**Background**

An air cargo terminal operator moves 10 ft air cargo units between truck docks and storage decks with tractors and drivers. It wants a driverless vehicle with a powered roller deck that takes a unit on at either end, carries it through the hall and rolls it off again. Staff work around the vehicle and walk on its deck.

**Goals**

- Carry 6800 kg on bases of 2438 x 3175 mm or 1534 x 3175 mm, short edge leading.
- Drive in any direction, also sideways, and turn on the spot within 5.2 m.
- Reach 3 m/s empty and 1.5 m/s laden, and accelerate at 0.3 m/s² laden.
- Stop within 3.5 m from either speed, even when the power fails.
- Halt within 10 mm of a dock's mark.
- Roll units at 0.3 m/s, accept them up to 75 mm off line, and hold one that reaches the far end at that speed.
- Charge from 20 to 80% in two hours with nobody present.

**Constraints**

- The docks fix the transfer plane at 508 mm above the floor.
- At most 4.2 x 3.1 m over everything, and 3700 kg empty.
- The hall's forklift must be able to lift the empty vehicle from either side. Its forks are 180 x 70 mm and spread to 1.7 m between centres.
- Floor heights differ by up to 30 mm between neighbouring wheels along the vehicle; the drive must keep its grip.
- No gap beside a deck roller may be wider than 8 mm at its narrowest.
- Indoor hall, 0 to 40 °C, with some rain at the doors. ISO 3691-4 applies.
- Twenty vehicles a year, at a middle price. The maker is a steel fabrication shop with a small assembly crew and no budget for moulds or press tools.

---

**What 10 tonnes on a low deck asks for**

I allow 3300 kg for the vehicle, so it weighs 10,100 kg laden, or 99 kN. Accelerating at 0.3 m/s² takes 3.0 kN, and rolling drag at 2% takes 2.0 kN. A full load that reaches the end of the deck at 0.3 m/s brings ½ x 6800 x 0.3² = 306 J. The hardest limit is height: everything that drives and steers must fit under a plane 508 mm above the floor.

**Driving sideways on two driven wheels**

A differential drive turns on the spot but cannot move sideways. Four mecanum wheels can, but each would put some 25 kN on the floor through small rollers, and all four would need a motor and suspension. I choose two steered drive units on one diagonal, at x ±985 and y ±1265, with four swivelling twin-wheel casters. The body's corners then sweep a circle of 4.62 m.

The traction motor lies level and reaches 303 mm from the steering axis. The chassis band is 294 mm away on the outside, so a full turn is impossible. Steering is limited to ±130°. That is enough: sideways travel needs 90°, turning on the spot needs 52°, and the wheels can reverse.

**Keeping grip on an uneven floor**

A drive wheel on its own spring carries the same load full or empty. I put each drive unit on a rocker with one caster behind it, so its load grows with the cargo. The pivot lies 420 mm from the wheel and 490 mm from the caster's swivel. Even with the caster's wheels swung towards the drive wheel, 810 mm away, its ±2.6° of swing follows 810 x sin 2.6° = 37 mm of floor.

If the four supports share equally, a rocker carries 25 kN laden and passes 13 kN to the drive wheel. Two springs, each compressed 35 mm at 207 N/mm, push up behind the pivot with 14.5 kN on a 130 mm lever. They add 2 kN in normal running. When the rocker's caster hangs free they still hold 4.5 kN on the drive wheel with the rocker level, and 3.9 kN with its tail raised about 2°, where the rebound buffer begins to take part of their push. The real split depends on chassis twist; my estimate is 18 kN laden and 7.6 kN empty, still to be tested.

**The steered unit**

A 5 kW, 48 V motor drives a 300 x 100 mm polyurethane tyre through a 20:1 wheel reducer. At 25:1, 3 m/s would need 4775 rpm of the motor's 4800 on a new tyre, and 0.8 mm of squash or wear at the tread would use up that margin. Rated torque is 296 N m, so both wheels give 3.9 kN continuously and 8.0 kN at peak, against 5.0 kN while accelerating and 2.0 kN at steady speed. The 25 N m spring brake gives 500 N m at the wheel, or 3.3 kN, just below the estimated 3.9 kN of grip when empty.

Turning a standing tyre takes about 0.7 x 18 kN x 25 mm = 315 N m. A 750 W servo gearmotor with an 18-tooth pinion on a 90-tooth slewing ring gives 750 N m at 400:1.

Seven cables must follow the fork. A free loop would snag, and slip rings for 250 A cost height and money. The cables run beside a spring-steel band in a flat spiral of two turns, with room for 145° each way.

**Rollers, except above the drive units**

Twelve driven rollers lie across the deck at 301.6 mm pitch. Their undersides are at 375 mm, but the cable spiral's lid tops out at 431 mm. No roller can cross there, so two rollers in each half stop short, and a mat of nine ball units fills each of those two corners.

The rollers are 133 x 5 mm S355 tube. If only four carry a full load on the narrow base, each takes 16.7 kN and bends at about 116 MPa. Flange bearings carry the stubs.

One 1.1 kW gearmotor drives each half through chain loops. Its 230 N m gives 3.5 kN at the rollers; 3% drag of the whole load is 2.0 kN. The chain pulls 230 N m / 50.7 mm = 4.5 kN, against 22 kN breaking load for 10B-1.

Folded 4 mm infills between the rollers form the walkway. At the rollers' ends 23 mm would stay open between tube and bearing housing, so a guard has to fill at least 23 - 8 = 15 mm. A 6 mm strip along each side covers eight ends, and each ball mat reaches over four more. 1000 N at the very tip of a free end bends strip or mat at about 360 MPa, where their S355 begins to yield; centred 20 mm further in, as under a foot, it stays just below 300 MPa. They lift off for the bearings' screws.

**Catching and guiding the load**

The guide rails stand 2540 mm apart, and flared entries open to 2636 mm, which accepts a 2438 mm base 99 mm off line. Rails and flares are 8 and 12 mm S355, meant for 10 kN sideways.

Two plates fold up at each end, at x ±480 so that the narrow base meets both. Fixed stops would block the docks. Lowered, the plates lie level with the end cover at 500 mm. Each has a 50 mm polyurethane buffer, which I estimate takes its 153 J at 13 kN. The plate leans on a steel bar between its cheeks, and a 60 x 60 x 6 tube takes the twist to gussets on the girders.

**A frame made of fork pockets**

The two 250 x 100 x 6 tubes that receive the forklift also tie the frame together and carry the rockers. Their bore is 238 x 88 mm and their centres are 1564 mm apart. A rocker's 25 kN acts 313 mm outside the girder: 7.8 kN m, about 55 MPa.

Girders, tubes and thick plates are S355; the folded band and beams are S235. At twenty a year, sawn tube, laser-cut plate and folded sheet need no dedicated moulds. Seats for slewing rings are milled into their plates before welding, so their flatness afterwards is to be checked. Threads that span several members are tapped after welding, through templates, so weld distortion does not reach them. Covers are powder-coated sheet; the one printed piece is the nylon cable drum.

**Supply, sensing and stopping**

Four 12.8 V, 220 Ah lithium modules sit amidships. Floor contacts would wear and collect dirt, so charging is inductive: 132 Ah at 90 A takes 1.5 h. Controls sit in a cabinet at each end, with the hot units' fins outside. Trays beside the girders carry the cables between them, and split frames let leads enter with plugs on.

Two 275° scanners hang at opposite corners, each face has a stop button, and a sensor in each corner leg finds the dock.

**Order of assembly and service**

Weld, machine and paint the chassis; fit grommets and lights. Lower the rockers on to their springs, draw each down with its central bolt and pin it. Casters and drive units go in from below, then trays, battery and cabinets. Stops, deck motors, rollers, guides and chains follow, and the skin comes last. Cabinet doors lift off. Battery, charger and pad come down together once the battery's outer leads are unplugged and four screws are out. Before that, the vehicle is set on rated stands under its fork tubes, and a lift table goes under the battery.

**Check against the brief**

- Payload: roller and fork-tube stresses are low; a proof load is to be tested.
- Any direction, turning circle: met, 4.62 m.
- Speeds: 1.5 m/s laden is met. 3 m/s empty needs 3820 rpm of the motor's 4800 on a new tyre, and 4476 rpm with the tread worn down to the rim; it is missed for now, as the controller allows only 2.5 m/s until measured stops stay within 3.5 m.
- Acceleration: met, using peak torque briefly.
- Stopping: calculated on brakes alone as 1.8 m laden and 2.5 m empty, plus up to 0.9 m for a 0.3 s delay. The motors' rotors, at an estimated 0.012 kg m² each, count in this as 2 x 0.012 x (20 / 0.15)² = 427 kg. Empty, that leaves only 0.1 m; to be tested. It also counts on 7.6 kN per drive wheel. If the four supports share equally, it is 6.4 kN, whose grip of about 3.3 kN only equals the brake's pull, so the split has to be worked out first. Until measured stops stay within 3.5 m, the controller caps the empty speed at 2.5 m/s.
- Docking within 10 mm: to be tested.
- Rolling speed: met, 0.3 m/s. Off-line entry: the flares leave room for 99 mm; whether the rollers can push a full load straight against them is to be tested.
- Holding a unit at the end: to be tested. The plate levers over its bar, so at 13 kN each M16 pivot screw takes 6.8 kN, about 196 MPa at the thread root. If the rollers keep driving, the load rises to an estimated 23 kN. An M12 screw would then bear 900 MPa, which leaves little even for class 12.9; M16 bears 900 x (9.85 / 13.55)³ = 346 MPa.
- Charging: met with warm cells, 1.5 h. Near 0 °C they take less current; the modules' maker must give the limit.
- Transfer plane: met on new, unloaded tyres, 508 mm. Squash and wear lower it; how much the docks allow is to be asked of the buyer.
- Size: met, 3790 x 2790 mm.
- Mass: not shown yet. The 3300 kg is an allowance against 3700 kg; the pieces have to be summed.
- Forklift: met, for pockets and spread. Whether its forks' length and rated load suit a vehicle whose middle lies 1.4 m in from the bumpers, the buyer must say.
- Uneven floor: missed for now. The rocker's 37 mm covers the 30 mm, but near the top of its tail's travel the rebound buffer already bears, so grip is to be tested. Four supports are one too many, so a dip can shift load off a drive unit, and its wheel may slide when it brakes.
- Roller gaps: met, with 4.4 mm at the infills and end covers and 5.0 mm at the ball mats along the rollers, and 6 mm at most at their guarded ends.
- Weather and ISO 3691-4: to be tested and assessed.
- Price: not costed.

Two more drawbacks stay open: the vehicle must be raised to change its battery, which the buyer hasn't agreed to yet, and the ball mats load a base at points where rollers would load it along lines. The worst load on one ball must be worked out against its 3 kN.

One question holds up the release: the load a 30 mm dip leaves on each drive wheel has to be worked out. At 3.9 kN instead of 7.6 kN its grip halves to 2.0 kN, below the brake's 3.3 kN, so stronger rocker springs may be needed, at the casters' expense. The model doesn't have them.

design.py (build123d, millimetres) builds the pieces and their assembly, and ends with product, the parts list, where each made piece names the folder of its shop programs. Its other words: bodies: what moves as one, the first standing still; joins: how the copies of a body hold; joints: a tree, each at 0 in the pose drawn; stops: copies that meet at the end of a range; loops: pins that close a linkage; couples: gears, screws, belts and cables; rolls: how it runs on the floor; springs: their two ends; cables: drawn only; order: each copy with the way it comes from, and how far; show: about six seconds of the product at work; along: threaded on before the wire is fixed; carries: the load of its use; yearly: how many are made in a year; spec: the ratings, loads, sizes and flows of such a product; drives: what moves each axis; tools: tool points with their payload. Part 1 of 5:

FILE: design.py
"""Driverless roller-deck vehicle for 10 ft air cargo units, narrow edge first.

x lies across the vehicle, y along it. The vehicle repeats itself when turned half round about z,
so places are listed for one half: the front end and the right side.
"""

import math
from functools import cache

from build123d import *


# Outside
HALF_W, HALF_L = 1365, 1865  # the steel body, without bumpers
ROLL_TOP, GUARD_TOP, END_TOP = 508, 565, 500
BEAM_Z, LEG_Z, SKIRT_Z, FLOOR_GAP = 320, 235, 165, 45  # lower edges
BAND_X, BAND_Y, BAND_BEVEL = 1287, 1645, 140  # the low red band
SKIRT_X, SKIRT_Y, SKIRT_BEVEL, SKIRT_T, SKIRT_SEAM, SKIRT_LIP = 1358, 1730, 80, 2, 1420, 66
SKIRT_TAB_X, SKIRT_TAB_H = (-780, -720), 8  # under the camera
COVER_T, COVER_LIP, COVER_SEAM, SEAM_GAP = 3, 40, 707, 2
COVER_SCREW_X, MID_COVER_SCREWS, END_PANEL_SCREWS = 1342, (-655, 0, 655), (-530, 0, 530)
END_PANEL_Y = (COVER_SEAM + HALF_L) / 2
COVER_SCREWS_Y = [*MID_COVER_SCREWS, *(s * END_PANEL_Y + y for s in (-1, 1) for y in END_PANEL_SCREWS)]
END_COVER_W, END_COVER_NOTCH = 130, (670, 15)
NIP_SLOPE, NIP_LIP, NIP_RETURN, NIP_GAP = 35, 25, 20, 5  # the end cover shuts the nip of the last roller
END_SLOT, END_SLOT_X, END_SLOT_IN = (65, 20), 203, 38
END_TOP_SCREWS, END_TOP_SCREW_IN = (-1245, -765, -255, 255, 765, 1245), 30
END_FACE_SCREWS, END_FACE_SCREW_Z = (-1245, -419, 419, 1245), 360
POST_X, POST_TOP_X, POST_T, LEG_DEPTH = 1280, 1318, 5, 100
BUMPER_H, BUMPER_T, BUMPER_R, BUMPER_Z, BUMPER_L, SHORT_BUMPER_L = 72, 30, 4, 434, 1000, 536
SIDE_BUMPERS_Y = (-1300, -25, 1255)
SKIRT_SCREWS_Y, SKIRT_SCREWS_Z, CORNER_SCREW_Y = (75, 710, 1345), (200, 295), 1450
FRONT_SCREWS_X, FRONT_SCREW_Z, BRACKET_T = (930, 1080), 205, 5
LIGHT_L, LIGHT_H, LIGHT_Z, LIGHT_X, LIGHT_Y = 340, 38, 88, 917, 1280
LENS_L, LENS_H, LENS_FLANGE, LENS_PROUD, LIGHT_SCREWS, LIGHT_THREAD = 372, 50, 12, 2, 178, 5
LENS_PLAY, LENS_TUB, LENS_POCKET = 0.6, (336, 36, 7), (326, 26, 3)  # the board lies potted in the lens
LIGHT_BOARD, BOARD_T, LIGHT_LEAD = (332, 32), 1.6, 150
FITTING_Z, END_BUTTON_X, SIDE_BUTTON_Y, CAMERA_X = 250, 870, 135, -810
WINDOW_W, WINDOW_H, WINDOW_Z, RECESS, SOCKET_Z, SOCKET_PCD = 128, 100, 435, 38, 445, 82
DOOR_W, DOOR_Y, DOOR_Z, DOOR_TOP, LOCKS_X, LOCK_Z = 1334, 1623, 55, 340, (-545, 0, 545), 260
DOOR_PINS_X, DOOR_PIN_Y, DOOR_PIN, PIN_FOOT = (-260, 260), 1602, (6, 8), (12, 10)  # a door hangs on four upright pins, and lifts off
PANEL_X, PANEL_Z, PANEL_CUT, PANEL_SCREWS = -410, 195, (178, 122), (196, 140)
SCANNER_WAY, SCANNER_BOLTS = 24, (22, 48)  # below and above the scanner's top
SCANNER_OUT, SCANNER_TOP, SCANNER_BRACKET_T = 103, 200, 5  # from the band's bevel; above the floor

# Chassis
POCKET_Y, FORK_TUBE = 782, (250, 100, 6)
GIRDER_X, GIRDER, GIRDER_L = 622, (100, 200, 10), 3210
CROSS_TUBE, VENT_D, BEARER, BEARER_X = (100, 100, 8), 7, (60, 40, 6), 260
BAND_T, BAND_R, BAND_RETURN = 8, 10, 80
FORK_TOP = FLOOR_GAP + FORK_TUBE[1]
GIRDER_TOP = FORK_TOP + GIRDER[1]
BAY_IN, BAY_OUT = GIRDER_X + GIRDER[0] / 2, BAND_X - BAND_T
BAY_X, BAY_W = (BAY_IN + BAY_OUT) / 2, BAY_OUT - BAY_IN
WAY_D, WAY_Z, WAYS_Y, BEAM_WAY_X = 25, 215, (100, 600), 1340  # cable ways, each with a grommet
BEAM_T, BEAM_R, WEB_X, WEB_TOP = 6, 8, 1264, 468
TAB_W, TAB_TOP, TAB_SCREW_X, INNER_TAB_L = 100, 486, 1232, 84
GUIDE_BOLT_Z, GUIDE_T, GUIDE_R, GUIDE_TAB_W = 445, 8, 15, 80
GUIDE_X, FLARE, FLARE_ANGLE = WEB_X + BEAM_T, (12, 65), 35  # the guides' face; the flat bar of a flared entry
FLARE_RUN, FLARE_END = (POST_TOP_X - GUIDE_X) / math.tan(math.radians(FLARE_ANGLE)), FLARE[0] / math.cos(math.radians(FLARE_ANGLE))
FLARE_Y = HALF_L - POST_T - FLARE_RUN
GUIDE_RIB_T, GUIDE_RIB_TOP, GUIDE_RIB_PLAY, GUIDE_RIB_OFF = 10, 545, 0.3, 52  # guides and flares are sized for 10 kN, which slews one end of a full load
CHAIN_WAY_X, CHAIN_WAYS_Z = (1296, 1348), ((368, 406), (477, 507))
GUSSET_T, GUSSET_Y, GUSSET_FOOT, END_BEAM_FLANGES = 40, 1500, 230, (100, 110)
STOP_BEAM, STOP_BEAM_Y, STOP_WAY_X = (60, 60, 6), 1753, 160  # a closed section takes the stops' twist to the gussets
STOP_BEAM_Z = GIRDER_TOP + STOP_BEAM[1] / 2
WEB_END_Y, CAP_T, CAP_TOP = 1745, 10, END_TOP - COVER_T - 1
CLIPS_Y, CLIP_X, CLIP_Z = (1540, 1715), 1245, 345

# Roller deck
CHAIN_P, CHAIN_H, SPROCKET_Z = 15.875, 14.7, 20  # chain 10B-1 to ISO 606
SPROCKET_R = CHAIN_P / 2 / math.sin(math.pi / SPROCKET_Z)
LOOP_LINKS, DRIVE_LINKS = 19, 15  # centre distances, in chain pitches
ROLLER_PITCH = LOOP_LINKS * CHAIN_P
ROLLER_D, ROLLER_WALL = 133, 5  # drawn tube to EN 10305-2, ordered by its bore, H10
ROLLER_Z = ROLL_TOP - ROLLER_D / 2
ROLLERS_Y = [-(k + 0.5) * ROLLER_PITCH for k in range(6)]  # one half, from the middle out
SHORT_ROLLERS = (3, 4)  # these end at the ball mat
GAPS_Y = [k * ROLLER_PITCH for k in range(-5, 6)]
GUIDE_RIBS_Y = [*(y - GUIDE_RIB_OFF for y in GAPS_Y[:6]), *(-y for y in ROLLERS_Y), *(s * (FLARE_Y - GUIDE_RIB_T / 2) for s in (-1, 1))]  # between the sprockets, behind the idle bearings, at the ends
SERVICE_Y = 2 * ROLLER_PITCH  # the socket and the switch lie between two rollers
BEARING_H, BEARING_BOLTS, BEARING_LUG, COLLAR_Z, COLLAR_SCREWS = 51, 72, 15, 43, (30, 150)  # UCFL208
TUBE_GAP, END_FLOAT = 8, 2  # a bearing is set on its stub to suit the welded beams
STUB_D, JOURNAL_D, SEAT_D, STUB_COLLAR = 45, 40, 35, 50
IDLE_L, SEAT_FROM, SEAT_L, SEAT_END = 48, 85, 48, 6  # from the bearing's collar
SEAT_KEY, ROWS = (10, 8, 40), (11, 37)  # DIN 6885 key; chain rows along the seat
SEAT_X = WEB_X - BEARING_H + SEAT_FROM
DISC_T, DISC_IN, DISC_PITCH, DISC_PLAY = 15, 10, 150, 0.1  # two discs carry each stub and keep it true
LONG_TUBE = 2 * (WEB_X - BEARING_H - TUBE_GAP)
SHORT_TUBE = LONG_TUBE - (WEB_X - GIRDER_X)
DECK_MOTOR_Z, DECK_BOLTS = 235, 116
DECK_MOTOR_Y = ROLLERS_Y[0] - math.sqrt((DRIVE_LINKS * CHAIN_P) ** 2 - (ROLLER_Z - DECK_MOTOR_Z) ** 2)
INFILL_W, INFILL_T, INFILL_LIP, INFILL_END, SHORT_INFILL_END, INNER_SCREW_X = 194, 4, 30, 1260, 580, 558
MAT_X, MAT_Y, MAT_T, MAT_SCREW_X = (584, 1260), (810, 1603), 8, 600
END_GUARD_X, END_GUARD_Y, END_GUARD_T = (-55, 2), (-1713, 699), 6  # x runs from the bearings' feet
MAT_GUARD_Y, MAT_ENDS = (704, 1713), (2, 5)  # a ball mat also covers the idle ends of these rollers
BALLS_X, BALLS_Y, BALL_BODY = (830, 1000, 1170), (1000, 1265, 1530), 62
RINGS = {30: (28.6, 1.5, 36), 35: (33, 1.5, 41), 40: (37.5, 1.75, 47)}  # DIN 471: groove, thickness, outside

# Plate stops
STOP_X, STOP_Y, STOP_Z, STOP_W, STOP_L = 480, 1817, 475, 200, 87
STOP_T, STOP_FACE, LUG_L, LUG_T, CHEEK_T, CHEEK_GAP = 15, 25, 30, 20, 12, 1
STOP_CRANK, STOP_LINK, LINK_LEAN, LINK_T, STOP_MOTOR_SCREWS = 30, 85, 6, 8, 22
CRANK_Y, CRANK_Z = -STOP_LINK * math.sin(math.radians(LINK_LEAN)), -STOP_LINK * math.cos(math.radians(LINK_LEAN))  # the motor's axis, from the pivot
STOP_THROW = STOP_CRANK * math.sqrt(0.5)  # the cranks stand 45 degrees below level
CHEEK_X = STOP_W / 2 + CHEEK_GAP
STOP_BUSH = (20.04, 24, CHEEK_T)  # once pressed in, it leaves 0.06 of play on the 20 mm shoulder of an ISO 7379 screw
STOP_BLOCK, REST_Y = (35, 12, 24), 80  # a lowered plate lies on two blocks, under its tip and beside its buffer
STOP_BACK_T, STOP_BACK_H, STOP_BACK_TOP = HALF_L - COVER_T - STOP_Y - STOP_FACE, 60, END_TOP - COVER_T - 3  # a raised plate bears on this bar
# Two buffers take up 6800 kg at 0.3 m/s in 26 mm with 13 kN each, and in 31 mm with 23 kN if the rollers still drive. The seats are sized for 25 kN.
STOP_BUFFER, BUFFER_FACE, BUFFER_BASE, BUFFER_SCREWS, BUFFER_THREAD = (120, 50, 50), 6, (156, 3), 69, 7
BUFFER_Y = ROLL_TOP + 6 - STOP_Z  # level with the edge of a container's base

# Steered drive units, about their steering axis
DRIVE_X, DRIVE_Y, STEER_RANGE = 985, 1265, 130
WHEEL_D, WHEEL_W, RIM_D, RIM_W, DRUM_D, RIM_PCD, WHEEL_RATIO = 300, 100, 256, 90, 180, 208, 20
WHEEL_Z, DRUM_FLANGE = WHEEL_D / 2, 228
FORK_IN, FORK_T, FORK_W, FORK_BELOW, FORK_SCREWS = 62, 25, 220, 100, (-64, -42, 42, 64)
FORK_OUT, FORK_THREAD, RIM_THREAD, LEAD_IN = FORK_IN + FORK_T, 20, 17, 0.8
PILOT_D, REDUCER_PCD, MOTOR_BOLTS, COUNTERBORE = 100, 128, 152, (17.5, 11)
SUPPORT_BEARING, FLOAT_ROOM, FLOAT_PLAY = (50, 90, 20), 1, 0.02  # 6210 C3; its outer ring floats in an H7 seat
YOKE_Z, YOKE_T, CABLE_SLOT, YOKE_LAND = 308, 20, 54, (1, 28, 224)  # the fork plates stand on milled lands: depth, width, length
DOWEL, DOWELS_Y, DOWEL_IN = (10, 30), 90, 16  # ISO 2338
DOWEL_SLOT = 12  # each fork plate's second dowel stands in a slot of the yoke, which points at the first
RING_SEAT, SEAT_W, PILOT_PLAY = 2, 36, 0.06  # each slewing ring lies in a milled recess, which centres it
HOLD_D, YOKE_HOLDS, PLATE_HOLDS, CASTER_HOLDS = 7, ((30, -70), (30, 70)), (360, 200), (144, 150)  # these holes hold a plate on the mill, and drain it later
MODULE, RING_Z, PINION_Z, PINION_W, BACKLASH = 4, 90, 18, 34, 0.2
STEER_X = -MODULE * (RING_Z + PINION_Z) / 2
RING_FOOT, RING_H, RING_STEP, INNER_PCD, OUTER_PCD = YOKE_Z + YOKE_T - RING_SEAT, 45, 5, 250, 316
RING_BORE, RING_TRACK, RING_D, RING_SINK = 222, 280, 346, 8
PINION_BORE, PINION_KEY, PINION_LIFT, STEER_BOLTS, STEER_PILOT = 30, (8, 7, 32), 1, 82, 70
LIMIT_AT, LIMIT_BAR_X, LIMIT_BAR = (-195, 91), 198, (20, 164, 20)  # the switches trip 2 degrees beyond the range
LIMIT_GAP, LIMIT_TAIL = 2, 20  # from a switch's face to the bar; from the yoke down to its cable

# Rockers, about the steering axis
ARM_Z, ARM_T, ARM_HALF, ARM_HOLE, RIB_T = RING_FOOT + RING_H - RING_SEAT, 20, 205, 180, 20
ARM_TOP, RIB_TOP, RIB_WAIST, RIB_TAIL, RIB_HOLES = ARM_Z + ARM_T, 445, 350, (285, 335), ((-280, 215), (280, 95))
PIVOT_Y, PIVOT_Z, PIVOT_BOSS, ARM_SWING = 420, 195, 45, 2.6
TAIL_Y, TAIL_L = 910, 260  # the rocker's caster and its plate
PIVOT_BUSH, BUSH_FLANGE, PIVOT_GAP, BUSH_TIGHT = (40, 48, RIB_T), (58, 2), 2.5, 0.07
PIVOT_LUG_T, LUG_BORE, LUG_LEG, PIN_HEAD, PIN_LOCK = 15, 40.2, (20, 50), (76, 8), 30
LUGS_X = (ARM_HALF - PIVOT_GAP - PIVOT_LUG_T, ARM_HALF + RIB_T + PIVOT_GAP)  # the inner faces of a clevis's two lugs
PIN_L = LUGS_X[1] + PIVOT_LUG_T + 2 - LUGS_X[0]
PIN_D = PIVOT_BUSH[0] - 0.06  # it runs with 0.06 of play in its bush, once that is pressed in
GREASE_AT, GREASE_GROOVE, GREASE_WAY, NIPPLE_THREAD = PIVOT_LUG_T + PIVOT_GAP + RIB_T / 2, (38, 4), 3, 8  # from a nipple in the pin's head to a groove amid the bush
SPRING_X, SPRING_Y, SPRING_D, SPRING_WIRE, SPRING_COILS, SPRING_L, SPRING_FREE = 120, 550, 84, 14, 5.5, 145, 180
SEAT_BAR_W, SPRING_BASE_W, SPRING_FOOT = 120, 90, FORK_TOP + ARM_T
SPRING_TOP = SPRING_FOOT + SPRING_L
ROCKER_BUFFER, BUFFER_GAP, GUIDE_D, GUIDE_STEM = (16, 44, 12), 7, 52, (16, 18)
GUIDE_L = (SPRING_L - ROCKER_BUFFER[2] - BUFFER_GAP) / 2
# A washer, bolted tight on a post, ends the rebound: with the wheels hanging, its buffer bears up to 14.5 kN at 3.3 MPa.
# With the springs free the bolt already has 21 of thread in the post; it draws the rocker down, and lets it up again.
REBOUND_BUFFER, REBOUND_GAP, ROCKER_WASHER_T, BOLT_POST_D, BOLT_THREAD = (50, 90, 12), 6, 10, 32, 54
BOLT_POST_TOP = SPRING_TOP + ARM_T + REBOUND_GAP + REBOUND_BUFFER[2]

# The cables of a steered fork are sleeved to both sides of a spring band, which stands on the rocker as a spiral of two turns
# It winds on to a drum that turns with the fork, and out against a fence under a lid; there is room for 145 degrees each way.
FORK_CABLES = {"U": (-6, 6), "V": (-6, 17.5), "W": (-6, 29), "steering": (6, 6), "brake": (6, 16), "limit 1": (6, 24), "limit 2": (6, 31)}  # outward from the band, and up
SPIRAL_R, SPIRAL_BEND, SPIRAL_W, SPIRAL_BAND, SPIRAL_LIFT = (72, 182), 44, 24, (0.8, 33), 1  # the band's first and last radius, and its bend out of the drum
CLAMP_L, CLAMP_H, CLAMP_SIDES, CLAMP_SCREWS = 24, 36, (-15, 46), (20, 38)
SLIDE_T, SLIDE_SCREWS, SHEET_WASHER = 3, (370, 220), (22, 2)
SLIDE_TOP, BEND_Y = ARM_TOP + SLIDE_T, SPIRAL_BEND - SPIRAL_R[0]
FORK_CLAMP, ARM_CLAMP = (-SPIRAL_BEND, BEND_Y + CLAMP_L / 2), (160, -SPIRAL_R[1])
CABLE_DRUM_R, CABLE_DRUM_T, CABLE_DRUM_WAY, DRUM_INSERT = SPIRAL_R[0] - SPIRAL_W / 2, 4, (84, 54, 22), (7, 12)
DRUM_POSTS, POST_L, DRUM_SLEEVE = ((-12, -42), (28, -38), (45, 38)), 60, (6.6, 12, CABLE_DRUM_T)
FENCE_R, FENCE, FENCE_GAP = 196, (2, 35), (-86, -52)  # the cables leave between these angles
SPIRAL_LID_T, LID_SPACERS, LID_SPACER_L = 2, ((150, 150), (-150, 150), (-150, -150)), 40

# Casters, about their swivel axis
CORNER_CASTER_Y, TRAIL, CROWN = 1330, 100, 6
CASTER_D, CASTER_W, HUB_D, CASTER_BEARING, SHIM, SEAT_TIGHT = 250, 80, 186, (40, 80, 18), 10, 0.02  # 6208; seats N7
CASTER_IN = CASTER_W + 1.5 * SHIM + 0.5
CASTER_LEG_T, CASTER_YOKE_T, CASTER_YOKE_Z, CASTER_PLATE, CASTER_PLATE_Y = 12, 20, 254, (450, 20), 1265
SWIVEL_Z, SWIVEL_H, SWIVEL_PCDS = CASTER_YOKE_Z + CASTER_YOKE_T - RING_SEAT, 30, (110, 190)
SWIVEL_BORE, SWIVEL_TRACK, SWIVEL_D, SWIVEL_WAY = 70, 144, 220, 140
CASTER_PLATE_Z = SWIVEL_Z + SWIVEL_H - RING_SEAT
AXLE_L = 2 * (CASTER_IN + CASTER_LEG_T + 0.4)  # from its head to its ring

# Cabinets and battery
CABINET_HALF, CABINET_D, CABINET_Z, CABINET_H, CABINET_T, CABINET_FRONT = 565, 230, 70, 258, 3, DOOR_Y - 6
CABINET_BACK = CABINET_FRONT - CABINET_D
CABINET_Y, CABINET_SCREW_X, CABINET_SCREWS_Y, HANGER_Y = CABINET_FRONT - CABINET_D / 2, 598, (1568, 1592), (1500, 1604)
UNIT_Z, UNIT_H, UNIT_D, UNIT_SCREWS, PORT_PITCH, PLUG_L = 225, 130, 80, 73, 30, 40
SLOTS = {"servo": (-400, 240), "inverter": (-215, 100), "io": (-40, 220), "low": (290, 90), "main": (395, 100), "end": (500, 70)}  # x and width
COOLED, SINK_H, SINK_D, SINK_RIM, FAN_T = ("servo", "inverter", "low"), 120, 55, 10, 25  # these units' heat sinks pass through the back wall
BOARD_X, FUSE_BOARD, FUSE_BOARD_HOLES, SPACER_L = 158, (140, 100), (128, 88), 10
BOARD_PLUGS = {"stop left": (-20, -35), "stop right": (20, -35), "stop bus": (-40, 35), "board supply": (0, 35), "relays": (38, 35)}
FRAME, FRAME_CUT, FRAME_SCREWS, ENTRY_Z, ENTRY_PITCH = (160, 64, 17), (122, 46), (144, 44), 108, (23, 22)
FRAMES = {  # x of each split entry frame, and its cables with their diameters, in two rows of five
    "Motor entry": (-380, {"U": 11, "V": 11, "W": 11, "limit 2": 5, "deck": 12, "steering": 10, "brake": 8, "limit 1": 5}),
    "Left entry": (-130, {"trunk": 10, "camera": 6, "side stop": 6, "sounder": 4, "side light left": 5, "end light left": 5, "dock left": 5, "cell 1": 5, "cell 2": 5}),
    "Right entry": (50, {"scanner": 7, "end stop": 6, "socket": 6, "stop left": 6, "stop right": 6, "dock right": 5, "antenna": 4, "end light right": 5, "side light right": 5}),
    "Rear power entry": (400, {"link +": 16, "link -": 16, "link 24 V": 8}),
    "Front power entry": (400, {"link +": 16, "link -": 16, "link 24 V": 8, "battery +": 16, "battery -": 16, "monitor": 10})}
ENTRIES = {name: (x + (k % 5 - 2) * ENTRY_PITCH[0], ENTRY_Z + (k // 5 - 0.5) * ENTRY_PITCH[1]) for x, cables in FRAMES.values() for k, name in enumerate(cables)}
JUMPERS = {"fused +": 16, "fused -": 16, "servo +": 14, "servo -": 14, "inverter supply": 10, "converter supply": 8, "io supply": 8, "board supply": 6, "computer supply": 6, "safety supply": 6,
           "servo bus": 6, "inverter bus": 6, "computer bus": 6, "safety bus": 6, "stop bus": 5, "contactors": 6, "relays": 5, "panel": 7}  # the leads inside a cabinet
CABLE_D = {**JUMPERS, **{name: d for _, cables in FRAMES.values() for name, d in cables.items()}}
SIGNAL_X, SIGNAL_Y = 1000, 1812  # sounder and antenna, behind the end cover
GASKET_T, GASKET_SET, GASKET_W, GASKET_BELOW, BUSBAR_T = 6, 4, 16, 5, 3
WELD_BUSHES, WELD_BUSH_L, BUSH_COLLAR = {5: 10, 6: 12}, 13, (14, GASKET_SET)  # closed at the back: thread, diameter
TRAY_X, TRAY_W, TRAY_H, TRAY_L, BEND = 490, 120, 40, 1900, 3.4  # a cable bends at so many diameters
CROSS_TRAY_X, CROSS_TRAY_Y, CROSS_TRAY_Z, CROSS_TRAY_LIP = 566, (915, 1370), 86, 20  # it floors the bay between a fork tube and a cabinet
CROSS_TRAY_WALL, CROSS_TRAY_SCREW_X, CROSS_TRAY_SCREWS_Y = (945, 1255), 605, (980, 1220)
BEARER_TOP, BEARER_LUG = 115, (60, 60, 20)  # battery, charger and pad come down on their two bearers, once four screws are out
BEARER_SCREW_Y = POCKET_Y - FORK_TUBE[0] / 2 - BEARER_LUG[1] / 2
CASE_W, CASE_L, CASE_H, CASE_T, CASE_FLANGE, CASE_Y = 600, 850, 243, 3, 35, -135
LID_SCREW_X = CASE_W / 2 + CASE_FLANGE - 12
CASE_BOLTS_Y, LID_SCREWS_Y, RAILS_Y, RAIL = 380, (-390, -130, 130, 390), (-120, 120), (30, 20)
CELL, CELLS_X, CELLS_Y, CELL_FEET, POLES, POLE_H, SENSE_Z, SENSE_PLUG = (180, 350, 195), 112, (-270, 100), 99, 140, 12, 110, (15, 30)
MONITOR, MONITOR_FEET, MONITOR_SENSE_Y = (290, 90, 150), (160, 30), (-5, -30)
CHARGE_WAYS, SIDE_WAYS = [(0, 198), (0, 153)], [(-60, 198), (60, 198)]  # x and z of the four ways in each end wall; two pass between the modules
CHARGE_D, KEY_LEAD_D, CHARGER_PLUG_L = 11, 6, 20  # each charging pole is a core of 25 mm2
MONITOR_Y = CASE_Y - CASE_L / 2 + MONITOR[1] / 2
CHARGER_Y, CHARGER_FEET, PAD_SCREWS = 460, 140, 220

# The cargo: an ALF container, as it stands on the deck
LOAD_AT, LOAD_BASE, LOAD_W, LOAD_L, LOAD_H, LOAD_KNEE = (-35, 60), (1534, 3175), 1430, 4064, 1600, 570
LOAD_POST, KICK_TOP, BASE_RAIL_TOP, CORNER_PLATE, BASE_HOLES_Z = 120, 250, 100, (135, 122), 55
LAP_Z, PATCH_Y, PATCH_Z = 927, (750, 895), (530, 620)
RIVET, RIVET_PITCH, BRACE_RIVETS_X, BRACE_RIVETS_Z = (13, 3), 78, (196, 260), (720, 960, 1200, 1440)

THREAD_PITCH = {3: 0.5, 4: 0.7, 5: 0.8, 6: 1, 8: 1.25, 10: 1.5, 12: 1.75, 14: 2, 16: 2}
CLEAR = {3: 3.4, 4: 4.5, 5: 5.5, 6: 6.6, 8: 9, 10: 11, 12: 13.5, 14: 15.5, 16: 17.5}
RIGHT, LEFT, BACK, FRONT, UP, DOWN = (1, 0, 0), (-1, 0, 0), (0, 1, 0), (0, -1, 0), (0, 0, 1), (0, 0, -1)
STANDING = (Align.CENTER, Align.CENTER, Align.MIN)
CUT = Mode.SUBTRACT


# Features that many pieces share

def block(xs, ys, zs, mode=Mode.ADD):
    """A box between two values on each axis."""
    with Locations(tuple(sum(v) / 2 for v in (xs, ys, zs))):
        Box(*(abs(v[1] - v[0]) for v in (xs, ys, zs)), mode=mode)


def rounds(d, length, starts, along=UP, mode=Mode.ADD):
    """Cylinders that run from their starts along one direction."""
    with Locations(*[Plane(start, z_dir=along) for start in starts]):
        Cylinder(d / 2, length, align=STANDING, mode=mode)


def holes(d, depth, starts, along=UP):
    rounds(d, depth, starts, along, CUT)


def blind_taps(d, depth, starts, along, floor=None):
    """Blind threads, each with its core hole two pitches deeper, or down to floor, and the drill's point."""
    core, floor = d - THREAD_PITCH[d], floor or depth + 2 * THREAD_PITCH[d]
    holes(d, depth, starts, along)
    holes(core, floor, starts, along)
    with Locations(*[Plane(Vector(start) + Vector(along) * floor, z_dir=along) for start in starts]):
        Cone(core / 2, 0, 0.3 * core, align=STANDING, mode=CUT)


def ring_seat(d, centre, along):
    """The milled recess for a slewing ring of this diameter."""
    with BuildSketch(Plane(centre, z_dir=along)) as sketch:
        Circle((d + PILOT_PLAY) / 2)
        Circle(d / 2 - SEAT_W, mode=CUT)
    extrude(sketch.sketch, amount=RING_SEAT, mode=CUT)


def lead_in(d, mouth, along):
    """The chamfer at the mouth of a bore."""
    with Locations(Plane(mouth, z_dir=along)):
        Cone(d / 2 + LEAD_IN, d / 2 - 1, LEAD_IN + 1, align=STANDING, mode=CUT)


def outline(points, plane=Plane.XY):
    with BuildSketch(plane) as sketch:
        with BuildLine():
            Polyline(*points, close=True)
        make_face()
    return sketch.sketch


def turn(profile, mode=Mode.ADD):
    """Revolves a list of (radius, z) about z."""
    revolve(outline(profile, Plane.XZ), Axis.Z, mode=mode)


def folded(points, t, r, plane=Plane.XY):
    """The section of a sheet that lies left of a line of points, bent with the inside radius r."""
    points = [Vector(p) for p in points]
    ways = [(b - a).normalized() for a, b in zip(points, points[1:])]
    lefts = [Vector(-w.Y, w.X) for w in ways]
    other = [p + (a + b) * (t / (1 + a.dot(b))) for p, a, b in zip(points, lefts[:1] + lefts, lefts + lefts[-1:])]
    outside = [a.cross(b).Z > 0 for a, b in zip(ways, ways[1:])]
    with BuildSketch(plane) as sketch:
        with BuildLine():
            FilletPolyline(*points, radius=[r + t * o for o in outside])
            FilletPolyline(*other, radius=[r + t * (not o) for o in outside])
            Line(points[0], other[0])
            Line(points[-1], other[-1])
        make_face()
    return sketch.sketch


def handed(points, side):
    """A line of points for the right side (1), or mirrored for the left (-1) with the sheet still on its left."""
    return [(side * x, y) for x, y in points][::side]


def hollow_section(size, plane):
    """Rectangular tube to EN 10219."""
    w, h, wall = size
    with BuildSketch(plane) as sketch:
        RectangleRounded(w, h, 2 * wall)
        RectangleRounded(w - 2 * wall, h - 2 * wall, wall, mode=CUT)
    return sketch.sketch


def two_eyes(r0, r1, distance):
    """Two circles on the x axis, with the tangents that join them."""
    sin = (r0 - r1) / distance
    cos = math.sqrt(1 - sin * sin)
    with BuildSketch() as sketch:
        with BuildLine():
            big = ThreePointArc((r0 * sin, r0 * cos), (-r0, 0), (r0 * sin, -r0 * cos))
            small = ThreePointArc((distance + r1 * sin, -r1 * cos), (distance + r1, 0), (distance + r1 * sin, r1 * cos))
            Line(big @ 1, small @ 0)
            Line(small @ 1, big @ 0)
        make_face()
    return sketch.sketch


def polar(r, degrees):
    return r * math.cos(math.radians(degrees)), r * math.sin(math.radians(degrees))


def circle_of(pcd, count, z=0, first=None):
    """Points on a bolt circle; unless told, they straddle the axes."""
    first = 180 / count if first is None else first
    return [(*polar(pcd / 2, first + 360 * k / count), z) for k in range(count)]


def corners(w, h, z=0):
    return [(x, y, z) for x in (-w / 2, w / 2) for y in (-h / 2, h / 2)]


def spiral(r, pitch, out=0):
    """The quarter points of two turns of half circles, anticlockwise from (0, -r); out moves them outward."""
    return [Vector(0, pitch / 4 * (-1) ** (k // 2)) + Vector(polar(r + out + pitch / 4 * (k // 2 * 2 + 1), 90 * k - 90)) for k in range(9)]


def involute_gear(teeth, z=0, first=0):
    """A spur gear of 20 degrees, with the middle of one tooth at the angle first."""
    pitch_r = MODULE * teeth / 2
    base, root, tip = pitch_r * math.cos(math.radians(20)), pitch_r - 1.25 * MODULE, pitch_r + MODULE
    involute = lambda r: math.tan(math.acos(base / r)) - math.acos(base / r)
    half = lambda r: math.degrees((math.pi * MODULE / 2 - BACKLASH) / (2 * pitch_r) + involute(pitch_r) - involute(max(r, base)))
    flank = [max(base, root) + (tip - max(base, root)) * f for f in (0, 0.15, 0.4, 0.7, 1)]
    with BuildSketch(Plane.XY.offset(z)) as sketch:
        with BuildLine():
            for mid in [first + 360 * k / teeth for k in range(teeth)]:
                for way in (-1, 1):
                    points = [polar(r, mid + way * half(r)) for r in flank]
                    if base > root:
                        Line(polar(root, mid + way * half(root)), points[0])
                        Spline(*points)
                    else:
                        ThreePointArc(*points[::2])
                RadiusArc(polar(tip, mid - half(tip)), polar(tip, mid + half(tip)), -tip)
                RadiusArc(polar(root, mid + half(root)), polar(root, mid + 360 / teeth - half(root)), -root)
        make_face()
        if base > root:
            fillet([v for v in vertices() if math.hypot(v.X, v.Y) < root + 0.01], 0.45 * MODULE)
    return sketch.sketch


def key_floor(d, key):
    """How far from the axis a DIN 6885 key lies in its shaft."""
    return d / 2 - (key[1] / 2 + 1 if key[1] >= 8 else key[1] / 2 + 0.5)


def key_top(d, key):
    """How far from the axis the hub's keyway reaches."""
    return key_floor(d, key) + key[1] + 0.3


def keyseat(d, key, z):
    """A closed keyway on the +x side of a shaft, with its middle at z."""
    with BuildSketch(Plane((key_floor(d, key), 0, z), x_dir=UP, z_dir=RIGHT)) as sketch:
        SlotOverall(key[2], key[0])
    extrude(sketch.sketch, amount=key[1], mode=CUT)


def ring_groove(d, z):
    """The groove of a DIN 471 ring, from z on."""
    floor, width = RINGS[d][0] / 2, RINGS[d][1] + 0.1
    turn([(floor, z), (d, z), (d, z + width), (floor, z + width)], CUT)


def sleeve(bore, d, length, edge=0.5):
    """The profile of a bush or spacer with all four edges chamfered."""
    a, b = bore / 2, d / 2
    return [(a + edge, 0), (b - edge, 0), (b, edge), (b, length - edge), (b - edge, length), (a + edge, length), (a, length - edge), (a, edge)]


def tab_gaps(tabs, half_length, width=TAB_W):
    """The stretches of a beam between and beside its tabs."""
    edges = [-half_length - 1] + [y + s * width / 2 for y in tabs for s in (-1, 1)] + [half_length + 1]
    return list(zip(edges[::2], edges[1::2]))


def light_slot(plane):
    """A light strip's window in the band and its two screw holes; the plane lies on the band's inner face and looks out."""
    with BuildSketch(plane) as sketch:
        RectangleRounded(LIGHT_L, LIGHT_H, 4)
    extrude(sketch.sketch, amount=BAND_T, mode=CUT)
    blind_taps(3, LIGHT_THREAD, [plane.from_local_coords((s * LIGHT_SCREWS, 0)) for s in (-1, 1)], plane.z_dir)


def pocket_notch(y):
    """The notch of the band for a fork tube; the band's lower edge is z = 0."""
    with BuildSketch(Plane.YZ) as sketch:
        with Locations((y, 0)):
            RectangleRounded(FORK_TUBE[0], 2 * FORK_TUBE[1], 2 * FORK_TUBE[2])
    extrude(sketch.sketch, amount=2 * BAND_T, both=True, mode=CUT)


# Chassis

@cache
def make_fork_tube():
    with BuildPart() as p:
        extrude(hollow_section(FORK_TUBE, Plane.YZ), amount=BAND_X, both=True)
        holes(6, FORK_TUBE[2], [(s * TRAY_X, 0, FORK_TUBE[1] / 2) for s in (-1, 1)], DOWN)  # for the cable trays
    return p.part


@cache
def make_girder():
    w, h, wall = GIRDER
    with BuildPart() as p:
        extrude(hollow_section(GIRDER, Plane.XZ), amount=GIRDER_L / 2, both=True)
        holes(WAY_D, w, [(-w / 2, s * y, WAY_Z - FORK_TOP - h / 2) for y in WAYS_Y for s in (-1, 1)], RIGHT)
        holes(8, wall, [(CABINET_SCREW_X - GIRDER_X, s * y, h / 2) for y in CABINET_SCREWS_Y for s in (-1, 1)], DOWN)
        holes(6, wall, [(CROSS_TRAY_SCREW_X - GIRDER_X, s * y, -h / 2) for y in CROSS_TRAY_SCREWS_Y for s in (-1, 1)])
    return p.part


@cache
def make_cross_tube():
    with BuildPart() as p:
        extrude(hollow_section(CROSS_TUBE, Plane.YZ), amount=GIRDER_X - GIRDER[0] / 2, both=True)
        holes(VENT_D, CROSS_TUBE[2], [(0, 0, -CROSS_TUBE[1] / 2)])
    return p.part


@cache
def make_outrigger():
    with BuildPart() as p:
        extrude(hollow_section(CROSS_TUBE, Plane.YZ), amount=BAY_W / 2, both=True)
        holes(VENT_D, CROSS_TUBE[2], [(0, 0, -CROSS_TUBE[1] / 2)])
    return p.part


@cache
def make_battery_bearer():
    w, h, wall = BEARER
    with BuildPart() as p:
        extrude(hollow_section(BEARER, Plane.XZ), amount=POCKET_Y - FORK_TUBE[0] / 2 - 2, both=True)
        holes(6, wall, [(0, middle + s * y, h / 2) for middle, y in ((CASE_Y, CASE_BOLTS_Y), (CHARGER_Y, CHARGER_FEET / 2)) for s in (-1, 1)], DOWN)
        holes(6, wall, [(0, CHARGER_Y + s * PAD_SCREWS / 2, -h / 2) for s in (-1, 1)])
        holes(CLEAR[10], wall, [(0, s * BEARER_SCREW_Y, h / 2) for s in (-1, 1)], DOWN)
        holes(22, wall, [(0, s * BEARER_SCREW_Y, -h / 2) for s in (-1, 1)])  # the screw's head bears inside the tube
    return p.part


@cache
def make_bearer_lug():
    with BuildPart() as p:
        Box(*BEARER_LUG, align=STANDING)
        Hole(5)
    return p.part


@cache
def make_side_plate():
    """The middle of the low band. Origin: the middle of its lower outer edge."""
    with BuildPart() as p:
        block((-BAND_T, 0), (-POCKET_Y, POCKET_Y), (0, BEAM_Z - FLOOR_GAP))
        for s in (-1, 1):
            pocket_notch(s * POCKET_Y)
        with BuildSketch(Plane.YZ):
            with Locations((SIDE_BUTTON_Y, FITTING_Z - FLOOR_GAP), *[(s * WAYS_Y[1], WAY_Z - FLOOR_GAP) for s in (-1, 1)]):
                Circle(WAY_D / 2)  # cable ways
            with Locations((DECK_MOTOR_Y, DECK_MOTOR_Z - FLOOR_GAP)):  # the gearmotor slides down to tension its chain
                SlotCenterToCenter(10, 60, rotation=90)
                with GridLocations(DECK_BOLTS, DECK_BOLTS, 2, 2):
                    SlotCenterToCenter(10, CLEAR[10], rotation=90)
        extrude(amount=-BAND_T, mode=CUT)
    return p.part


def corner_plate(side, bevel):
    """A front corner of the low band. Origin: the foot of its outer corner."""
    inner, z = BAY_IN - BAND_X, LIGHT_Z - FLOOR_GAP
    corner = [(-bevel, 0), (0, bevel)] if bevel else [(0, 0)]
    with BuildPart() as p:
        extrude(folded(handed([(inner, BAND_RETURN), (inner, 0), *corner, (0, BAND_Y - POCKET_Y)], side), BAND_T, BAND_R), amount=BEAM_Z - FLOOR_GAP, dir=UP)
        pocket_notch(BAND_Y - POCKET_Y)
        light_slot(Plane((side * (LIGHT_X - BAND_X), BAND_T, z), x_dir=RIGHT, z_dir=FRONT))
        light_slot(Plane((-side * BAND_T, BAND_Y - LIGHT_Y, z), x_dir=BACK, z_dir=(side, 0, 0)))
        holes(WAY_D, BAND_T, [((END_BUTTON_X if bevel else CAMERA_X) - side * BAND_X, 0, FITTING_Z - FLOOR_GAP)], BACK)  # cable way
        if bevel:
            face = Plane((-bevel / 2, bevel / 2, SCANNER_TOP - FLOOR_GAP), x_dir=(1, 1, 0), z_dir=(1, -1, 0))
            holes(8, BAND_T, [face.from_local_coords((s * SCANNER_BOLTS[0], SCANNER_BOLTS[1])) for s in (-1, 1)], -face.z_dir)
            holes(WAY_D, BAND_T, [face.from_local_coords((0, -SCANNER_WAY))], -face.z_dir)
    return p.part


@cache
def make_scanner_corner():
    return corner_plate(1, BAND_BEVEL)


@cache
def make_drive_corner():
    return corner_plate(-1, 0)


def swivel_plate(w, length, y=0):
    """Carries a caster's swivel, y off its middle. Origin: on its underside, over the swivel."""
    t = CASTER_PLATE[1]
    with BuildPart() as p:
        block((-w / 2, w / 2), (-length / 2 - y, length / 2 - y), (0, t))
        holes(SWIVEL_WAY, t, [(0, 0, 0)])
        holes(SWIVEL_D + PILOT_PLAY, RING_SEAT, [(0, 0, 0)])
        holes(CLEAR[12], t, circle_of(SWIVEL_PCDS[1], 4))
        holes(HOLD_D, t, corners(*PLATE_HOLDS))
    return p.part


@cache
def make_caster_plate():
    return swivel_plate(BAY_W, CASTER_PLATE[0], CASTER_PLATE_Y - CORNER_CASTER_Y)


@cache
def make_side_beam():
    """Carries the bearings on its web and the infills on its tabs. Origin: the web's inner face, at its foot."""
    half, tab, axis = HALF_L - POST_T, TAB_TOP - BEAM_T - BEAM_Z, ROLLER_Z - BEAM_Z
    with BuildPart() as p:
        extrude(folded([(-50, tab), (0, tab), (0, 0), (HALF_W - COVER_T - WEB_X, 0)], BEAM_T, BEAM_R, Plane.XZ), amount=half, both=True)
        for gap in tab_gaps(GAPS_Y, half):
            block((-60, 10), gap, (WEB_TOP - BEAM_Z, tab + 10), CUT)
        for s in (-1, 1):  # the web rises to meet the end beams
            block((0, BEAM_T), (s * WEB_END_Y, s * half), (WEB_TOP - BEAM_Z, CAP_TOP - BEAM_Z))
        with BuildSketch(Plane.YZ):
            with Locations(*[(y, axis + 20) for y in ROLLERS_Y]):
                SlotCenterToCenter(40, JOURNAL_D + 6, rotation=90)  # the driven stubs drop in from above
            with Locations(*[(y + s * BEARING_BOLTS, axis) for y in ROLLERS_Y + [-y for k, y in enumerate(ROLLERS_Y) if k not in SHORT_ROLLERS] for s in (-1, 1)]):
                Circle(CLEAR[14] / 2)
            with Locations(*[(y, GUIDE_BOLT_Z - BEAM_Z) for y in GAPS_Y]):
                Circle(CLEAR[12] / 2)
        extrude(amount=BEAM_T, mode=CUT)
        holes(6, BEAM_T, [(TAB_SCREW_X - WEB_X, y, tab) for y in GAPS_Y])
        with BuildSketch():
            with Locations((SEAT_X + ROWS[0] - WEB_X + 2, (DECK_MOTOR_Y + ROLLERS_Y[0]) / 2 - 9)):
                RectangleRounded(26, 160, 5)  # for the drive chain
            with Locations(*[(BEAM_WAY_X - WEB_X, s * WAYS_Y[1]) for s in (-1, 1)]):
                Circle(WAY_D / 2)  # cable ways
        extrude(amount=BEAM_T, mode=CUT)
    return p.part


@cache
def make_deck_carrier():
    """A comb on the girder: it has a tab under every infill, so that none spans more than 1080, and its rear part carries the short rollers' bearings."""
    half, tab = GAPS_Y[-1] + TAB_W / 2, TAB_TOP - BEAM_T - GIRDER_TOP
    with BuildPart() as p:
        extrude(folded([(-INNER_TAB_L, tab), (0, tab), (0, 0)], BEAM_T, BEAM_R, Plane.XZ), amount=half, both=True)
        for gap in tab_gaps(GAPS_Y, half)[1:-1]:
            block((-INNER_TAB_L, BEAM_T), gap, (WEB_TOP - GIRDER_TOP if gap[0] > MAT_Y[0] else 20, tab + 10), CUT)
        with BuildSketch(Plane.YZ):
            with Locations(*[(-ROLLERS_Y[k] + s * BEARING_BOLTS, ROLLER_Z - GIRDER_TOP) for k in SHORT_ROLLERS for s in (-1, 1)]):
                Circle(CLEAR[14] / 2)
            with Locations((GAPS_Y[-2], 74)):
                RectangleRounded(84, 70, 12)  # for the drive unit's cables
        extrude(amount=BEAM_T, mode=CUT)
        holes(6, BEAM_T, [(INNER_SCREW_X - GIRDER_X, y, tab) for y in GAPS_Y] + [(MAT_SCREW_X - GIRDER_X, y, tab) for y in GAPS_Y[-3:]])
    return p.part


@cache
def make_end_beam():
    """A channel behind the end cover. Origin: the middle of its upper front edge."""
    h, (upper, lower) = END_TOP - COVER_T - GIRDER_TOP + BEAM_T, END_BEAM_FLANGES
    with BuildPart() as p:
        extrude(folded([(upper, 0), (0, 0), (0, -h), (lower, -h)], BEAM_T, BEAM_R, Plane.YZ), amount=WEB_X, both=True)
        for x in (-STOP_X, STOP_X):
            block((x - CHEEK_X - CHEEK_T, x + CHEEK_X + CHEEK_T), (0, upper), (STOP_BACK_TOP - STOP_BACK_H - END_TOP + COVER_T, 0), CUT)
        holes(6, BEAM_T, [(x, END_TOP_SCREW_IN - COVER_T, 0) for x in END_TOP_SCREWS], DOWN)
        holes(6, BEAM_T, [(x, 0, END_FACE_SCREW_Z - END_TOP + COVER_T) for x in END_FACE_SCREWS], BACK)
        holes(22.5, BEAM_T, [(s * SIGNAL_X, HALF_L - COVER_T - SIGNAL_Y, -h) for s in (-1, 1)])
    return p.part


@cache
def make_stop_beam():
    """Lies on the end beam's lower flange, from gusset to gusset, and carries the stops' cheeks."""
    with BuildPart() as p:
        extrude(hollow_section(STOP_BEAM, Plane.YZ), amount=BAY_IN, both=True)
        holes(WAY_D, STOP_BEAM[0], [(s * STOP_WAY_X, -STOP_BEAM[0] / 2, 0) for s in (-1, 1)], BACK)  # for the stops' cables; they also vent it
    return p.part


@cache
def make_beam_gusset():
    """Leads a knock on a stop from the stop beam to the girder, under the last roller. Drawn flat about that roller's axis."""
    web, lip, top = COVER_T + BEAM_T - HALF_L, COVER_T + END_BEAM_FLANGES[1] + 2 - HALF_L, END_TOP - COVER_T - BEAM_T
    back, band, neck = -GUSSET_Y, BAND_RETURN - BAND_Y + 2, ROLLER_Z - ROLLER_D / 2 - NIP_GAP
    points = [(web + 9, top), (web, top - 9), (web, GIRDER_TOP + 9), (web + 9, GIRDER_TOP), (lip, GIRDER_TOP), (lip + 25, BEAM_Z), (band, BEAM_Z), (band, GUSSET_FOOT),
              (back, GUSSET_FOOT), (back, GIRDER_TOP), (back - 50, neck), (ROLLERS_Y[-1], neck), (ROLLERS_Y[-1], ROLLER_Z - 20), (-WEB_END_Y, ROLLER_Z - 20), (-WEB_END_Y, top)]
    with BuildPart() as p:
        with BuildSketch():
            add(outline([(y - ROLLERS_Y[-1], z - ROLLER_Z) for y, z in points]))
            Circle(ROLLER_Z - neck, mode=CUT)
            with Locations((-STOP_Y - ROLLERS_Y[-1], top - ROLLER_Z)):
                SlotCenterToCenter(2 * (top - STOP_Z), 26, rotation=90, mode=CUT)  # lets a key reach the stop's pin
        extrude(amount=GUSSET_T)
    return p.part


@cache
def make_corner_cap():
    """Carries a flare, and shuts the chain's room under it."""
    with BuildPart() as p:
        Box(HALF_W - COVER_T - 1 - GUIDE_X, FLARE_RUN, CAP_T, align=(Align.MIN, Align.CENTER, Align.MAX))
    return p.part


@cache
def make_guide_flare():
    """Leads a load in between the guides. It stands on a corner cap, against the post. Origin: its middle."""
    (t, h), angle = FLARE, math.radians(FLARE_ANGLE)
    half, mitre = FLARE_RUN / math.cos(angle) / 2, t / 2 * math.tan(angle)
    with BuildPart() as p:
        extrude(outline([(-half - mitre, -t / 2), (half - mitre, -t / 2), (half + mitre, t / 2), (mitre - half, t / 2)]), amount=h / 2, both=True)
    return p.part


@cache
def make_guide_rib():
    """Stiffens a side beam and backs its guide rail; the chains run through it. Drawn flat, from the corner between the beam's web and flange."""
    back, foot, step, face = HALF_W - COVER_T - 1, BEAM_Z + BEAM_T, WEB_TOP - 4, GUIDE_X + GUIDE_T + GUIDE_RIB_PLAY
    points = [(GUIDE_X, foot + 9), (GUIDE_X + 9, foot), (back, foot), (back, GUIDE_RIB_TOP - 20), (face + 25, GUIDE_RIB_TOP), (face + 2, GUIDE_RIB_TOP), (face, GUIDE_RIB_TOP - 6), (face, step), (GUIDE_X, step)]
    with BuildPart() as p:
        with BuildSketch():
            add(outline([(x - GUIDE_X, z - foot) for x, z in points]))
            for low, high in CHAIN_WAYS_Z:
                with Locations((sum(CHAIN_WAY_X) / 2 - GUIDE_X, (low + high) / 2 - foot)):
                    RectangleRounded(CHAIN_WAY_X[1] - CHAIN_WAY_X[0], high - low, 6, mode=CUT)
        extrude(amount=GUIDE_RIB_T / 2, both=True)
    return p.part


def corner_post(side):
    """Closes a side beam and shelters a dock sensor in its foot. Origin: its lower inner front corner."""
    w, h = side * (HALF_W - COVER_T - POST_X), GUARD_TOP - COVER_T - LEG_Z
    with BuildPart() as p:
        extrude(folded([(0, h), (0, 0), (LEG_DEPTH, 0), (LEG_DEPTH, BEAM_Z - LEG_Z)], POST_T, 6, Plane.YZ), amount=abs(w), dir=(side, 0, 0))
        block((0, side * (POST_TOP_X - POST_X)), (0, POST_T), (END_TOP - LEG_Z, h), CUT)
        fillet(p.edges().filter_by(Axis.Y).group_by(Axis.Z)[-1], 4)
        block((w / 2 - 22, w / 2 + 22), (0, 16), (0, 26), CUT)  # the sensor's window
        holes(CLEAR[4], POST_T, [(w / 2, y, 0) for y in (38, 62)])
    return p.part


@cache
def make_right_post():
    return corner_post(1)


@cache
def make_left_post():
    return corner_post(-1)


def skirt_bracket(depth, screws):
    """A strap that holds a skirt off the band. Origin: on the band, between its feet."""
    half = (screws[1] - screws[0]) / 2
    with BuildPart() as p:
        extrude(folded([(half + 20, 0), (half + 20, depth), (-half - 20, depth), (-half - 20, 0)], BRACKET_T, BRACKET_T, Plane.XZ), amount=15, both=True)
        holes(5, BRACKET_T, [(s * half, 0, depth) for s in (-1, 1)], DOWN)
    return p.part


@cache
def make_side_bracket():
    return skirt_bracket(SKIRT_X - SKIRT_T - BAND_X, SKIRT_SCREWS_Z)


@cache
def make_front_bracket():
    return skirt_bracket(SKIRT_Y - SKIRT_T - BAND_Y, FRONT_SCREWS_X)


# Covers

def side_cover(length, screws):
    """The blank of a red side panel. Origin: the middle of its upper outer edge."""
    with BuildPart() as p:
        extrude(folded([(0, BEAM_Z - GUARD_TOP), (0, 0), (-COVER_LIP, 0)], COVER_T, COVER_T, Plane.XZ), amount=length / 2, both=True)
        holes(CLEAR[6], COVER_T, [(COVER_SCREW_X - HALF_W, y, 0) for y in screws], DOWN)
    return p.part


@cache
def make_outer_cover():
    return side_cover(HALF_L - COVER_SEAM, END_PANEL_SCREWS)


@cache
def make_middle_cover():
    with BuildPart() as p:
        add(side_cover(2 * (COVER_SEAM - SEAM_GAP), MID_COVER_SCREWS))
        with BuildSketch(Plane.YZ):
            with Locations((SERVICE_Y, WINDOW_Z - GUARD_TOP)):
                Rectangle(WINDOW_W, WINDOW_H)
            with Locations((-SERVICE_Y, SOCKET_Z - GUARD_TOP)):
                Circle(26)
                with PolarLocations(SOCKET_PCD / 2, 4, 45):
                    Circle(CLEAR[4] / 2)
        extrude(amount=-COVER_T, mode=CUT)
    return p.part


@cache
def make_switch_recess():
    """Welded behind the window of the middle cover. Origin: on the cover's inner face."""
    with BuildPart() as p:
        for plane, across, along in ((Plane.XZ, WINDOW_W, WINDOW_H), (Plane.YZ, WINDOW_H, WINDOW_W)):
            half = across / 2 + COVER_T
            extrude(folded([(-half, 0), (-half, -RECESS), (half, -RECESS), (half, 0)], COVER_T, COVER_T, plane), amount=along / 2 - COVER_T - 1, both=True)
        holes(22.5, COVER_T, [(0, 0, -RECESS)])  # for a 22 mm switch to IEC 60947-5-1
    return p.part

@cache
def make_end_cover():
    """Origin: the middle of its upper front edge."""
    (notch, rise), foot, hinge = END_COVER_NOTCH, BEAM_Z - END_TOP, HALF_L - STOP_Y - STOP_FACE - 1.5
    edge, slope, under = Vector(END_COVER_W, 0), Vector(polar(1, -NIP_SLOPE)), Vector(polar(1, -NIP_SLOPE - 90))
    lip, tip = edge + slope * NIP_LIP, edge + slope * 11
    with BuildPart() as p:
        extrude(folded([lip + under * NIP_RETURN, lip, edge, (0, 0), (0, foot)], COVER_T, COVER_T, Plane.YZ), amount=POST_X - 1, both=True)
        for s in (-1, 1):  # clear of the guide rails
            block((s * (WEB_X - 2), s * POST_X), (45, 2 * END_COVER_W), (foot, 0), CUT)
        extrude(outline([(-notch - 12, foot), (-notch, foot + rise), (notch, foot + rise), (notch + 12, foot)], Plane.XZ), amount=COVER_T, dir=BACK, mode=CUT)
        for x in (-STOP_X, STOP_X):
            window = outline([(hinge, 5), (hinge, -10), tip + under * 5, tip - under * 10], Plane.YZ.offset(x))
            extrude(window, amount=STOP_W / 2 + 2, both=True, mode=CUT)
        with BuildSketch():
            with Locations((-END_SLOT_X, END_SLOT_IN), (END_SLOT_X, END_SLOT_IN)):
                RectangleRounded(*END_SLOT, 3)
        extrude(amount=-COVER_T, mode=CUT)
        holes(CLEAR[6], COVER_T, [(x, END_TOP_SCREW_IN, 0) for x in END_TOP_SCREWS], DOWN)
        holes(CLEAR[6], COVER_T, [(x, 0, END_FACE_SCREW_Z - END_TOP) for x in END_FACE_SCREWS], BACK)
    return p.part


def bumper(length):
    """A foam profile that stands on z = 0."""
    with BuildPart() as p:
        with BuildSketch(Plane.YZ):
            with Locations((0, BUMPER_T / 2)):
                RectangleRounded(BUMPER_H, BUMPER_T, BUMPER_R)
        extrude(amount=length / 2, both=True)
    return p.part


@cache
def make_bumper():
    return bumper(BUMPER_L)


@cache
def make_short_bumper():
    return bumper(SHORT_BUMPER_L)


def side_skirt(button):
    """Its lip shuts the chain's room from below. Origin: the middle of its lower outer edge."""
    with BuildPart() as p:
        extrude(folded([(-SKIRT_LIP, 0), (0, 0), (0, BEAM_Z - SEAM_GAP - SKIRT_Z)], SKIRT_T, SKIRT_T, Plane.XZ), amount=(SKIRT_SEAM - SEAM_GAP) / 2, both=True)
        holes(CLEAR[5], SKIRT_T, [(0, y - SKIRT_SEAM / 2, z - SKIRT_Z) for y in SKIRT_SCREWS_Y for z in SKIRT_SCREWS_Z], LEFT)
        if button:
            holes(22.5, SKIRT_T, [(0, SIDE_BUTTON_Y - SKIRT_SEAM / 2, FITTING_Z - SKIRT_Z)], LEFT)  # IEC 60947-5-1
    return p.part


@cache
def make_side_skirt():
    return side_skirt(False)


@cache
def make_button_skirt():
    return side_skirt(True)


def corner_skirt(side):
    """Origin: the foot of its outer corner."""
    inner = BAY_IN - SKIRT_T - 0.5 - SKIRT_X  # it returns past the band, as far as the door
    line = [(inner, SKIRT_Y - DOOR_Y - SEAM_GAP), (inner, 40), (inner + 40, 0), (-SKIRT_BEVEL, 0), (0, SKIRT_BEVEL), (0, SKIRT_Y - SKIRT_SEAM - 1)]
    with BuildPart() as p:
        extrude(folded(handed(line, side), SKIRT_T, SKIRT_T), amount=BEAM_Z - SEAM_GAP - SKIRT_Z, dir=UP)
        holes(CLEAR[5], SKIRT_T, [(side * (x - SKIRT_X), 0, FRONT_SCREW_Z - SKIRT_Z) for x in FRONT_SCREWS_X], BACK)
        holes(CLEAR[5], SKIRT_T, [(0, SKIRT_Y - CORNER_SCREW_Y, z - SKIRT_Z) for z in SKIRT_SCREWS_Z], (-side, 0, 0))
        if side > 0:
            holes(22.5, SKIRT_T, [(END_BUTTON_X - SKIRT_X, 0, FITTING_Z - SKIRT_Z)], BACK)  # IEC 60947-5-1
            block((-SKIRT_BEVEL - 8, 0), (0, SKIRT_BEVEL + 8), (0, SCANNER_TOP + 2 - SKIRT_Z), CUT)
        else:
            holes(50.5, SKIRT_T, [(CAMERA_X + SKIRT_X, 0, FITTING_Z - SKIRT_Z)], BACK)
            block([x + SKIRT_X for x in SKIRT_TAB_X], (0, SKIRT_T), (-SKIRT_TAB_H, 0))
    return p.part


@cache
def make_scanner_skirt():
    return corner_skirt(1)


@cache
def make_camera_skirt():
    return corner_skirt(-1)


def door(panel):
    """It hangs by its upper lip and two hooks, and its lower lip is the grip to lift it by. Origin: the middle of its lower front edge."""
    h, pin, d = DOOR_TOP - DOOR_Z, DOOR_Y - DOOR_PIN_Y, DOOR_PIN[0] + 0.5
    with BuildPart() as p:
        extrude(folded([(40, h), (0, h), (0, 0), (32, 0)], SKIRT_T, SKIRT_T, Plane.YZ), amount=DOOR_W / 2, both=True)
        for s in (-1, 1):  # clear of the girders
            block((s * (CABINET_HALF - 25), s * DOOR_W), (15, 40), (h - SKIRT_T, h), CUT)
        with BuildSketch(Plane.XY.offset(h)):
            with Locations(*[(x, pin + 2) for x in DOOR_PINS_X]):
                SlotCenterToCenter(4, d, rotation=90)
        extrude(amount=-SKIRT_T, mode=CUT)
        holes(12.5, SKIRT_T, [(x, 0, LOCK_Z - DOOR_Z) for x in LOCKS_X], BACK)
        if panel:
            with BuildSketch(Plane.XZ):
                with Locations((PANEL_X, PANEL_Z - DOOR_Z)):
                    Rectangle(*PANEL_CUT)
                    with GridLocations(*PANEL_SCREWS, 2, 2):
                        Circle(CLEAR[4] / 2)
            extrude(amount=-SKIRT_T, mode=CUT)
    return p.part


@cache
def make_door_hook():
    """Holds the foot of a door on its gasket. Origin: under its hole."""
    face = DOOR_PIN_Y - DOOR_Y + SKIRT_T
    with BuildPart() as p:
        extrude(folded([(face, 25), (face, 0), (12, 0)], SKIRT_T, SKIRT_T, Plane.YZ), amount=20, both=True)
        holes(DOOR_PIN[0] + 0.5, SKIRT_T, [(0, 0, 0)])
    return p.part


@cache
def make_door():
    return door(False)


@cache
def make_panel_door():
    return door(True)


def door_pin_profile():
    (d, length), (foot, rise) = DOOR_PIN, PIN_FOOT
    return [(0, 0), (foot / 2 - 1, 0), (foot / 2, 1), (foot / 2, rise), (d / 2, rise), (d / 2, rise + length - 3), (1, rise + length), (0, rise + length)]


@cache
def make_door_pin():
    with BuildPart() as p:
        turn(door_pin_profile())
    return p.part


@cache
def make_door_gasket():
    """The cabinet's rim presses it to two thirds."""
    with BuildPart() as p:
        with BuildSketch():
            RectangleRounded(2 * CABINET_HALF + 16, CABINET_H + GASKET_BELOW, 3)
            RectangleRounded(2 * CABINET_HALF - 8, CABINET_H + GASKET_BELOW - 2 * GASKET_W, 3, mode=CUT)
        extrude(amount=GASKET_T)
    return p.part
